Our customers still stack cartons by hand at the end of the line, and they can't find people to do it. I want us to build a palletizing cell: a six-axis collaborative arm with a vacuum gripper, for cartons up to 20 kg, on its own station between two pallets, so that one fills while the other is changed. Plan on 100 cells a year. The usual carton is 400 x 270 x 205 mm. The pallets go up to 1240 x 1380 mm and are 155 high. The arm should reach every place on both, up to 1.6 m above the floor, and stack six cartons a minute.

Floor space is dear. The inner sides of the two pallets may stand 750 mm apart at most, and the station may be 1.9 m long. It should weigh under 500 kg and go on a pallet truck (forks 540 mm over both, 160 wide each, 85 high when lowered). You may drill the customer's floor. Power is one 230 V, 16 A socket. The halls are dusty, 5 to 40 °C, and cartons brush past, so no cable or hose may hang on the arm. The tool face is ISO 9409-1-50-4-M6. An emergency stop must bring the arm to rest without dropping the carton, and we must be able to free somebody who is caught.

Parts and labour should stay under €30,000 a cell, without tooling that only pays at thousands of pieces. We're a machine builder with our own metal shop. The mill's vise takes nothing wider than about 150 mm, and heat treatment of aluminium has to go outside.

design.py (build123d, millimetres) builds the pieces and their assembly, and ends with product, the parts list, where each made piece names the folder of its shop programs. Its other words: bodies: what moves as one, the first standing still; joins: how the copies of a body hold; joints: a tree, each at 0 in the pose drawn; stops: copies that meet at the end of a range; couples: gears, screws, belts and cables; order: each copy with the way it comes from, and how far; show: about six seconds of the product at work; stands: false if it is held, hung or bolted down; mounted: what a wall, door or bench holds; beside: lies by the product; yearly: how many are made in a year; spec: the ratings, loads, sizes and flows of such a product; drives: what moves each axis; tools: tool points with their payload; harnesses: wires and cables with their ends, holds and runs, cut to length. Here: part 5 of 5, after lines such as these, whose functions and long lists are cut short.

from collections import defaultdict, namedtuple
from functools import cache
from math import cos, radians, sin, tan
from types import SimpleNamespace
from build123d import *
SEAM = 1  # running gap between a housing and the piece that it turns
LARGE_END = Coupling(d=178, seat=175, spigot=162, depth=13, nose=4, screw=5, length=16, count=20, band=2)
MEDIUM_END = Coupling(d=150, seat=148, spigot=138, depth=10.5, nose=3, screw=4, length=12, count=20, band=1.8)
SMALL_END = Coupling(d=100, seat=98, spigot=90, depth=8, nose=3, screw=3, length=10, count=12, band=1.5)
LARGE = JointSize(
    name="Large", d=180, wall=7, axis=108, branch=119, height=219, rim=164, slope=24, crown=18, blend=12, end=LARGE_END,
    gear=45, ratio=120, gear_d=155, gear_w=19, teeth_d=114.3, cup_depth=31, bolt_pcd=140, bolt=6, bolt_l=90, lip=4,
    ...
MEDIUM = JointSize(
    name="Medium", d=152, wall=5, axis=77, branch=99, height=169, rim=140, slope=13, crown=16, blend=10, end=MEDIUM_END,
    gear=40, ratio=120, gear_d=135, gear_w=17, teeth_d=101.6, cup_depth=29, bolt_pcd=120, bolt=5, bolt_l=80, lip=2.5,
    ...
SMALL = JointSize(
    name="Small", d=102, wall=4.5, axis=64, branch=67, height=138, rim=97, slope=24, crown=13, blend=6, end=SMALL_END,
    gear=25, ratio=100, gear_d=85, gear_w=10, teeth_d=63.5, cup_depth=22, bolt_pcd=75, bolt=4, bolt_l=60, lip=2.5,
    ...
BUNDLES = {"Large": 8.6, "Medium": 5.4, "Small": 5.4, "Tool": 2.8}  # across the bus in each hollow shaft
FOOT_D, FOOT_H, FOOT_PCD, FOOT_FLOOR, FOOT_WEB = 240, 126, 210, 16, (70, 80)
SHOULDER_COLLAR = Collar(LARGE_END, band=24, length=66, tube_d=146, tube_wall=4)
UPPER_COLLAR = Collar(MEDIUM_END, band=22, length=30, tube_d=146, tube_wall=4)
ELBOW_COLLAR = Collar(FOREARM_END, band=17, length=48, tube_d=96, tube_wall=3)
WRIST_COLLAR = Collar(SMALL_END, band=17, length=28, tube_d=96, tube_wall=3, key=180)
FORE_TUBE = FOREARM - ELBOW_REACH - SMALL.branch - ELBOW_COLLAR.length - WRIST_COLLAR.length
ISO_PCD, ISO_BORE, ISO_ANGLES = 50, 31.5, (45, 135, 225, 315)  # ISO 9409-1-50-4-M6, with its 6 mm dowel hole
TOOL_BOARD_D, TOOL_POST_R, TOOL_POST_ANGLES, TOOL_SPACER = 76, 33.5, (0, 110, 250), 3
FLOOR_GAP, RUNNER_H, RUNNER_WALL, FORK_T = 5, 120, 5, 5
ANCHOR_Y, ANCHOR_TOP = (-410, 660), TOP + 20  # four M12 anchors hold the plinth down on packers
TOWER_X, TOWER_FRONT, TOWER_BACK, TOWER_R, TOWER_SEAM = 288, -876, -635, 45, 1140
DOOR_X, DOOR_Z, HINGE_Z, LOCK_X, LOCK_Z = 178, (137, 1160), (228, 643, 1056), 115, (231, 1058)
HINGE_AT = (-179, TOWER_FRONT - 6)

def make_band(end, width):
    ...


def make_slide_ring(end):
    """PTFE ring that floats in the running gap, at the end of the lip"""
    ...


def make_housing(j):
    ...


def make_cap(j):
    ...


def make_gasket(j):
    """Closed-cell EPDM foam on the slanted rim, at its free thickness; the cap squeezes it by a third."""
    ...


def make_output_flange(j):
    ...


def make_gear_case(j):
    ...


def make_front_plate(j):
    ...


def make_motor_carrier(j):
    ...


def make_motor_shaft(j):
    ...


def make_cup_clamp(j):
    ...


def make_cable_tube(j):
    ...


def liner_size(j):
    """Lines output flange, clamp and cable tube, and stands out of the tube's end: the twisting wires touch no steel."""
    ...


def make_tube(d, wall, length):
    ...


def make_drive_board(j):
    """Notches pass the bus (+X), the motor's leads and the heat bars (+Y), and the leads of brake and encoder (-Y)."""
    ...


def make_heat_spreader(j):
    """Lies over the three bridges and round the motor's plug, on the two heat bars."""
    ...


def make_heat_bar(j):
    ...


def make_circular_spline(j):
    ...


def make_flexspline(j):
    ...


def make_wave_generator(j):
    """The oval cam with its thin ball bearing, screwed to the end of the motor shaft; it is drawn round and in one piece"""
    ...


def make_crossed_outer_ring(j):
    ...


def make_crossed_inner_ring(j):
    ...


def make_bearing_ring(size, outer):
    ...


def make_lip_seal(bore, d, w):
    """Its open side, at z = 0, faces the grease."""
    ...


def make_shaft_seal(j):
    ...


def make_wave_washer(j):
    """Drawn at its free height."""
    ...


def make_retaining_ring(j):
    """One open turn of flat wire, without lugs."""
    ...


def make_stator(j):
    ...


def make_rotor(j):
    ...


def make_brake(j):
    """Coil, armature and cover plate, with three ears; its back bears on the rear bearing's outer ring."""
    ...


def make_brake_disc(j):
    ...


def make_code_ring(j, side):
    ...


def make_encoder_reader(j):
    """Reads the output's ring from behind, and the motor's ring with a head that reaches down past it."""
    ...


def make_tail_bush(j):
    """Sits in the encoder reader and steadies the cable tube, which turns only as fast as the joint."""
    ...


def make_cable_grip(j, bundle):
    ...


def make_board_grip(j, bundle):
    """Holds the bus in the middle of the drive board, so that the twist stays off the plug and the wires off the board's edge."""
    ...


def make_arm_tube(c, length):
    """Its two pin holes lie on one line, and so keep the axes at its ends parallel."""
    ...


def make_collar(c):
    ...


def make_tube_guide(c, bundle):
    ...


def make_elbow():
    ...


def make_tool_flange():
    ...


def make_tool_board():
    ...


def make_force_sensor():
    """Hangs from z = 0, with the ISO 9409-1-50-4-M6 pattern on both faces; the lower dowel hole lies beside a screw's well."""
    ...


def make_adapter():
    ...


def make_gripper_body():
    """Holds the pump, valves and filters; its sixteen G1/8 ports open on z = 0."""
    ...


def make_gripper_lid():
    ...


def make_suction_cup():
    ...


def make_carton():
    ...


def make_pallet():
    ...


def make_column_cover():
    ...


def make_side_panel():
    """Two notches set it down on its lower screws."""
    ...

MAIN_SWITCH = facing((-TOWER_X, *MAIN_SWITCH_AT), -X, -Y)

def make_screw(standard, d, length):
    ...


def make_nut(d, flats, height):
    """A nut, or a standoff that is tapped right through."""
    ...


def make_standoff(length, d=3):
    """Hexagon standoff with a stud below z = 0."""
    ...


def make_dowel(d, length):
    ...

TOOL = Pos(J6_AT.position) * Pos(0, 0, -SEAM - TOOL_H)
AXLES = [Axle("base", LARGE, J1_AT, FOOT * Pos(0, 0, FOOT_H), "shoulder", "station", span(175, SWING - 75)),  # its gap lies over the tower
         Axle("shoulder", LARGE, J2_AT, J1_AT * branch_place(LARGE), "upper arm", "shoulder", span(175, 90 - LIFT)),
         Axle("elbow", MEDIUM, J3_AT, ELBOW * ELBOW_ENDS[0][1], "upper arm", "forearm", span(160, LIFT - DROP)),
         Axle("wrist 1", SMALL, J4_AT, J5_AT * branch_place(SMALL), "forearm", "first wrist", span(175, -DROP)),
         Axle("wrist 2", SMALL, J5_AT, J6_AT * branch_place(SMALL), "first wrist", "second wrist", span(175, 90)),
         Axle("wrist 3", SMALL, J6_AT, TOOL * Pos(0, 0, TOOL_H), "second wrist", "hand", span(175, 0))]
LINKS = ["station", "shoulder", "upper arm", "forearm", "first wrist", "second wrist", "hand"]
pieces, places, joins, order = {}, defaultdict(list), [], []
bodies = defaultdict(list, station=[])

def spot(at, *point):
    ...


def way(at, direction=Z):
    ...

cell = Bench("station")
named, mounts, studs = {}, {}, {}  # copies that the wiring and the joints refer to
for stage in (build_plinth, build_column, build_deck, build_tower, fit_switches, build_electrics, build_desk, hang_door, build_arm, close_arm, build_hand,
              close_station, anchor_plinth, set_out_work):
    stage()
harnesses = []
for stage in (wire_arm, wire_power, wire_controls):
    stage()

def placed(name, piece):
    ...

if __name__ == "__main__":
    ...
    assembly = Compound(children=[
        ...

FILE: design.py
        *placed("Medium wave generator", make_wave_generator(MEDIUM)),  # Medium wave generator
        *placed("Medium brake", make_brake(MEDIUM)),  # Medium brake
        *placed("Medium brake disc", make_brake_disc(MEDIUM)),  # Medium brake disc
        *placed("Medium reader post", make_standoff(MEDIUM.reader_z - MEDIUM.brake_z)),  # Medium reader post
        *placed("Medium circular spline", make_circular_spline(MEDIUM)),  # Medium circular spline
        *placed("Medium gear case", make_gear_case(MEDIUM)),  # Medium gear case
        *placed("Medium cup clamp", make_cup_clamp(MEDIUM)),  # Medium cup clamp
        *placed("Medium cable tube", make_cable_tube(MEDIUM)),  # Medium cable tube
        *placed("Medium flexspline", make_flexspline(MEDIUM)),  # Medium flexspline
        *placed("Pin 4x20", make_dowel(*MEDIUM.cup_pin)),  # Pin 4x20
        *placed("Medium output bearing outer ring", make_crossed_outer_ring(MEDIUM)),  # Medium output bearing outer ring
        *placed("Medium output bearing inner ring", make_crossed_inner_ring(MEDIUM)),  # Medium output bearing inner ring
        *placed("Medium output seal", make_lip_seal(*MEDIUM.output_seal)),  # Medium output seal
        *placed("Cap screw M4x65", make_screw("ISO4762", *MEDIUM.tie_screw)),  # Cap screw M4x65
        *placed("Cap screw M5x80", make_screw("ISO4762", 5, 80)),  # Cap screw M5x80
        *placed("Medium output flange", make_output_flange(MEDIUM)),  # Medium output flange
        *placed("Cap screw M8x40", make_screw("ISO4762", 8, 40)),  # Cap screw M8x40
        *placed("Cap screw M5x16", make_screw("ISO4762", 5, 16)),  # Cap screw M5x16
        *placed("Medium cable grip", make_cable_grip(MEDIUM, BUNDLES["Medium"])),  # Medium cable grip
        *placed("Medium cable liner", make_tube(*liner_size(MEDIUM))),  # Medium cable liner
        *placed("Medium encoder reader", make_encoder_reader(MEDIUM)),  # Medium encoder reader
        *placed("Medium board pillar", make_standoff(MEDIUM.board_z - MEDIUM.ledge_top)),  # Medium board pillar
        *placed("Medium drive board", make_drive_board(MEDIUM)),  # Medium drive board
        *placed("Medium heat spreader", make_heat_spreader(MEDIUM)),  # Medium heat spreader
        *placed("Medium heat bar", make_heat_bar(MEDIUM)),  # Medium heat bar
        *placed("Medium board grip", make_board_grip(MEDIUM, BUNDLES["Medium"])),  # Medium board grip
        *placed("Medium cap post", make_standoff(MEDIUM.cap_post)),  # Medium cap post
        *placed("Countersunk screw M4x12", make_screw("ISO10642", 4, 12)),  # Countersunk screw M4x12
        *placed("Medium slide ring", make_slide_ring(MEDIUM_END)),  # Medium slide ring
        *placed("Elbow", make_elbow()),  # Elbow
        *placed("Forearm tube", make_arm_tube(WRIST_COLLAR, FORE_TUBE)),  # Forearm tube
        *placed("Elbow collar", make_collar(ELBOW_COLLAR)),  # Elbow collar
        *placed("Forearm tube guide", make_tube_guide(WRIST_COLLAR, BUNDLES["Medium"])),  # Forearm tube guide
        *placed("Wrist collar", make_collar(WRIST_COLLAR)),  # Wrist collar
        *placed("Small housing", make_housing(SMALL)),  # Small housing
        *placed("Small motor shaft", make_motor_shaft(SMALL)),  # Small motor shaft
        *placed("Small rotor", make_rotor(SMALL)),  # Small rotor
        *placed("Small front bearing inner ring", make_bearing_ring(SMALL.front, False)),  # Small front bearing inner ring
        *placed("Small front bearing outer ring", make_bearing_ring(SMALL.front, True)),  # Small front bearing outer ring
        *placed("Small rear bearing inner ring", make_bearing_ring(SMALL.rear, False)),  # Small rear bearing inner ring
        *placed("Small rear bearing outer ring", make_bearing_ring(SMALL.rear, True)),  # Small rear bearing outer ring
        *placed("Small tail bush", make_tail_bush(SMALL)),  # Small tail bush
        *placed("Small front plate", make_front_plate(SMALL)),  # Small front plate
        *placed("Small shaft seal", make_shaft_seal(SMALL)),  # Small shaft seal

        *placed("Small motor carrier", make_motor_carrier(SMALL)),  # Small motor carrier
        *placed("Small stator", make_stator(SMALL)),  # Small stator
        *placed("Countersunk screw M3x8", make_screw("ISO10642", 3, 8)),  # Countersunk screw M3x8
        *placed("Small wave generator", make_wave_generator(SMALL)),  # Small wave generator
        *placed("Small wave washer", make_wave_washer(SMALL)),  # Small wave washer
        *placed("Small retaining ring", make_retaining_ring(SMALL)),  # Small retaining ring
        *placed("Small tube seal", make_lip_seal(*SMALL.tube_seal)),  # Small tube seal
        *placed("Cap screw M2.5x10", make_screw("ISO4762", 2.5, 10)),  # Cap screw M2.5x10
        *placed("Small brake", make_brake(SMALL)),  # Small brake
        *placed("Small brake disc", make_brake_disc(SMALL)),  # Small brake disc
        *placed("Small motor code ring", make_code_ring(SMALL, "motor")),  # Small motor code ring
        *placed("Small reader post", make_standoff(SMALL.reader_z - SMALL.brake_z)),  # Small reader post
        *placed("Small circular spline", make_circular_spline(SMALL)),  # Small circular spline
        *placed("Small gear case", make_gear_case(SMALL)),  # Small gear case
        *placed("Small cup clamp", make_cup_clamp(SMALL)),  # Small cup clamp
        *placed("Small cable tube", make_cable_tube(SMALL)),  # Small cable tube
        *placed("Small flexspline", make_flexspline(SMALL)),  # Small flexspline
        *placed("Pin 3x16", make_dowel(*SMALL.cup_pin)),  # Pin 3x16
        *placed("Small output bearing outer ring", make_crossed_outer_ring(SMALL)),  # Small output bearing outer ring
        *placed("Small output bearing inner ring", make_crossed_inner_ring(SMALL)),  # Small output bearing inner ring
        *placed("Small output seal", make_lip_seal(*SMALL.output_seal)),  # Small output seal
        *placed("Cap screw M3x50", make_screw("ISO4762", *SMALL.tie_screw)),  # Cap screw M3x50
        *placed("Cap screw M4x60", make_screw("ISO4762", 4, 60)),  # Cap screw M4x60
        *placed("Small output flange", make_output_flange(SMALL)),  # Small output flange
        *placed("Cap screw M5x30", make_screw("ISO4762", 5, 30)),  # Cap screw M5x30
        *placed("Small cable grip", make_cable_grip(SMALL, BUNDLES["Small"])),  # Small cable grip
        *placed("Small cable liner", make_tube(*liner_size(SMALL))),  # Small cable liner
        *placed("Small output code ring", make_code_ring(SMALL, "output")),  # Small output code ring
        *placed("Small encoder reader", make_encoder_reader(SMALL)),  # Small encoder reader
        *placed("Small board pillar", make_standoff(SMALL.board_z - SMALL.ledge_top)),  # Small board pillar
        *placed("Small drive board", make_drive_board(SMALL)),  # Small drive board
        *placed("Small board grip", make_board_grip(SMALL, BUNDLES["Small"])),  # Small board grip
        *placed("Tool cable grip", make_cable_grip(SMALL, BUNDLES["Tool"])),  # Tool cable grip
        *placed("Tool board grip", make_board_grip(SMALL, BUNDLES["Tool"])),  # Tool board grip
        *placed("Small cap post", make_standoff(SMALL.cap_post)),  # Small cap post
        *placed("Small slide ring", make_slide_ring(SMALL_END)),  # Small slide ring
        *placed("Tool flange", make_tool_flange()),  # Tool flange
        *placed("Dowel", make_dowel(6, 12)),  # Dowel
        *placed("Tool board spacer", make_tube(6, 1.4, TOOL_SPACER)),  # Tool board spacer
        *placed("Tool board", make_tool_board()),  # Tool board
        *placed("Button screw M3x10", make_screw("ISO7380", 3, 10)),  # Button screw M3x10
        *placed("Large gasket", make_gasket(LARGE)),  # Large gasket
        *placed("Large cap", make_cap(LARGE)),  # Large cap
        *placed("Cap sealing screw", make_screw("ISO7380", 3, 8)),  # Cap sealing screw
        *placed("Medium gasket", make_gasket(MEDIUM)),  # Medium gasket
        *placed("Medium cap", make_cap(MEDIUM)),  # Medium cap
        *placed("Small gasket", make_gasket(SMALL)),  # Small gasket
        *placed("Small cap", make_cap(SMALL)),  # Small cap
        *placed("Large band", make_band(LARGE_END, LARGE_END.depth + SEAM / 2)),  # Large band
        *placed("Shoulder band", make_band(SHOULDER_COLLAR.end, SHOULDER_COLLAR.band)),  # Shoulder band
        *placed("Upper arm band", make_band(UPPER_COLLAR.end, UPPER_COLLAR.band)),  # Upper arm band
        *placed("Medium band", make_band(MEDIUM_END, MEDIUM_END.depth + SEAM / 2)),  # Medium band
        *placed("Elbow band", make_band(ELBOW_COLLAR.end, ELBOW_COLLAR.band)),  # Elbow band
        *placed("Wrist band", make_band(WRIST_COLLAR.end, WRIST_COLLAR.band)),  # Wrist band
        *placed("Small band", make_band(SMALL_END, SMALL_END.depth + SEAM / 2)),  # Small band
        *placed("Force sensor", make_force_sensor()),  # Force sensor
        *placed("Adapter", make_adapter()),  # Adapter
        *placed("Gripper body", make_gripper_body()),  # Gripper body
        *placed("Gripper lid", make_gripper_lid()),  # Gripper lid
        *placed("Cap screw M6x70", make_screw("ISO4762", 6, 70)),  # Cap screw M6x70
        *placed("Suction cup", make_suction_cup()),  # Suction cup
        *placed("Side panel", make_side_panel()),  # Side panel
        *placed("Column cover", make_column_cover()),  # Column cover
        *placed("Anchor packer", make_tube(38, 12, FLOOR_GAP)),  # Anchor packer
        *placed("Floor anchor", make_dowel(12, ANCHOR_TOP)),  # Floor anchor
        *placed("Anchor washer", make_tube(24, 5.5, 2.5)),  # Anchor washer
        *placed("Anchor nut", make_nut(12, 18, 10.8)),  # Anchor nut
        *placed("Carton", make_carton()),  # Carton
        *placed("Pallet", make_pallet()),  # Pallet
    ])

joints, couples, drives = [], [], []
for axle, parent, child in zip(AXLES, LINKS, LINKS[1:]):
    size, own, line = axle.size, named[axle.name], {"type": "hinge", "at": spot(axle.housing), "axis": way(axle.housing)}
    joints += [{"name": axle.name, "on": parent, "moves": child, "range": axle.travel, **line},
               {"name": axle.name + " rotor", "on": axle.holder, "moves": axle.name + " rotor", **line}]
    couples.append({"follows": axle.name + " rotor", "drive": axle.name, "ratio": size.ratio if axle.holder == child else -size.ratio,
                    "between": [own.wave, own.cup], "unit": True})
    drives.append({"joint": axle.name, "by": [own.stator, own.rotor], "rated": size.rated, "peak": size.peak, "speed": size.speed, "brake": True})
for k, (z, lock) in enumerate(zip(LOCK_Z, ("lower lock", "upper lock")), 1):
    joints.append({"name": lock, "type": "hinge", "on": "door", "moves": lock, "at": [LOCK_X, TOWER_FRONT, z], "axis": [0, 1, 0], "range": [0, 90],
                   "holds_by": [f"Lock housing-{k}", f"Lock insert-{k}"]})
joints.append({"name": "main switch", "type": "hinge", "on": "station", "moves": "main switch", "at": spot(MAIN_SWITCH), "axis": way(MAIN_SWITCH), "range": [0, 90],
               "holds_by": ["Main switch plate-1", "Main switch knob-1"]})
joints.append({"name": "door", "type": "hinge", "on": "station", "moves": "door", "at": [*HINGE_AT, HINGE_Z[1]], "axis": [0, 0, -1], "range": [0, 180],
               "after": {"lower lock": 90, "upper lock": 90}})


def carry(base, shoulder, elbow, bank, turn, seconds):
    """One move with the carton; the first wrist keeps it level, the second banks it in the swing."""
    return {"move": {"base": base, "shoulder": shoulder, "elbow": elbow, "wrist 1": shoulder + elbow, "wrist 2": bank, "wrist 3": turn}, "seconds": seconds}


product = {
    "name": "Collaborative palletizing cell",
    "yearly": 100,
    "pieces": pieces,
    "bodies": bodies,
    "joins": joins,
    "joints": joints,
    "stops": [{"joint": "door", "at": 0, "between": ["Door-1", "Door buffer-1"]}],
    "couples": couples,
    "drives": drives,
    "tools": [{"on": "Tool flange-1", "at": spot(TOOL), "payload_kg": 20}],
    "harnesses": harnesses,
    "order": order,
    "stands": False,
    "mounted": named["floor"],
    "beside": ["Pallet-1"],
    "show": [carry(176, -8, 0, 6, 4, 1.7), carry(176, 11.5, -6, 0, 4, 0.6), carry(165, -8, 0, 6, 4, 0.6), carry(-7.8, 5.5, -19.6, 0, -82.2, 1.7),
             carry(-7.8, 21.5, -27, 0, -82.2, 0.8), carry(0, 0, 0, 0, 0, 0.8)],
    "spec": {"grams": 383000, "volts": 230, "watts": 3400, "mates": [["Tool flange-1", f"PCD {ISO_PCD}"], ["Arm foot-1", f"PCD {FOOT_PCD}"]],
             "loads": [{"on": "Tool flange-1", "newtons": 200, "way": [0, 0, -1], "at": spot(TOOL)}]},
}
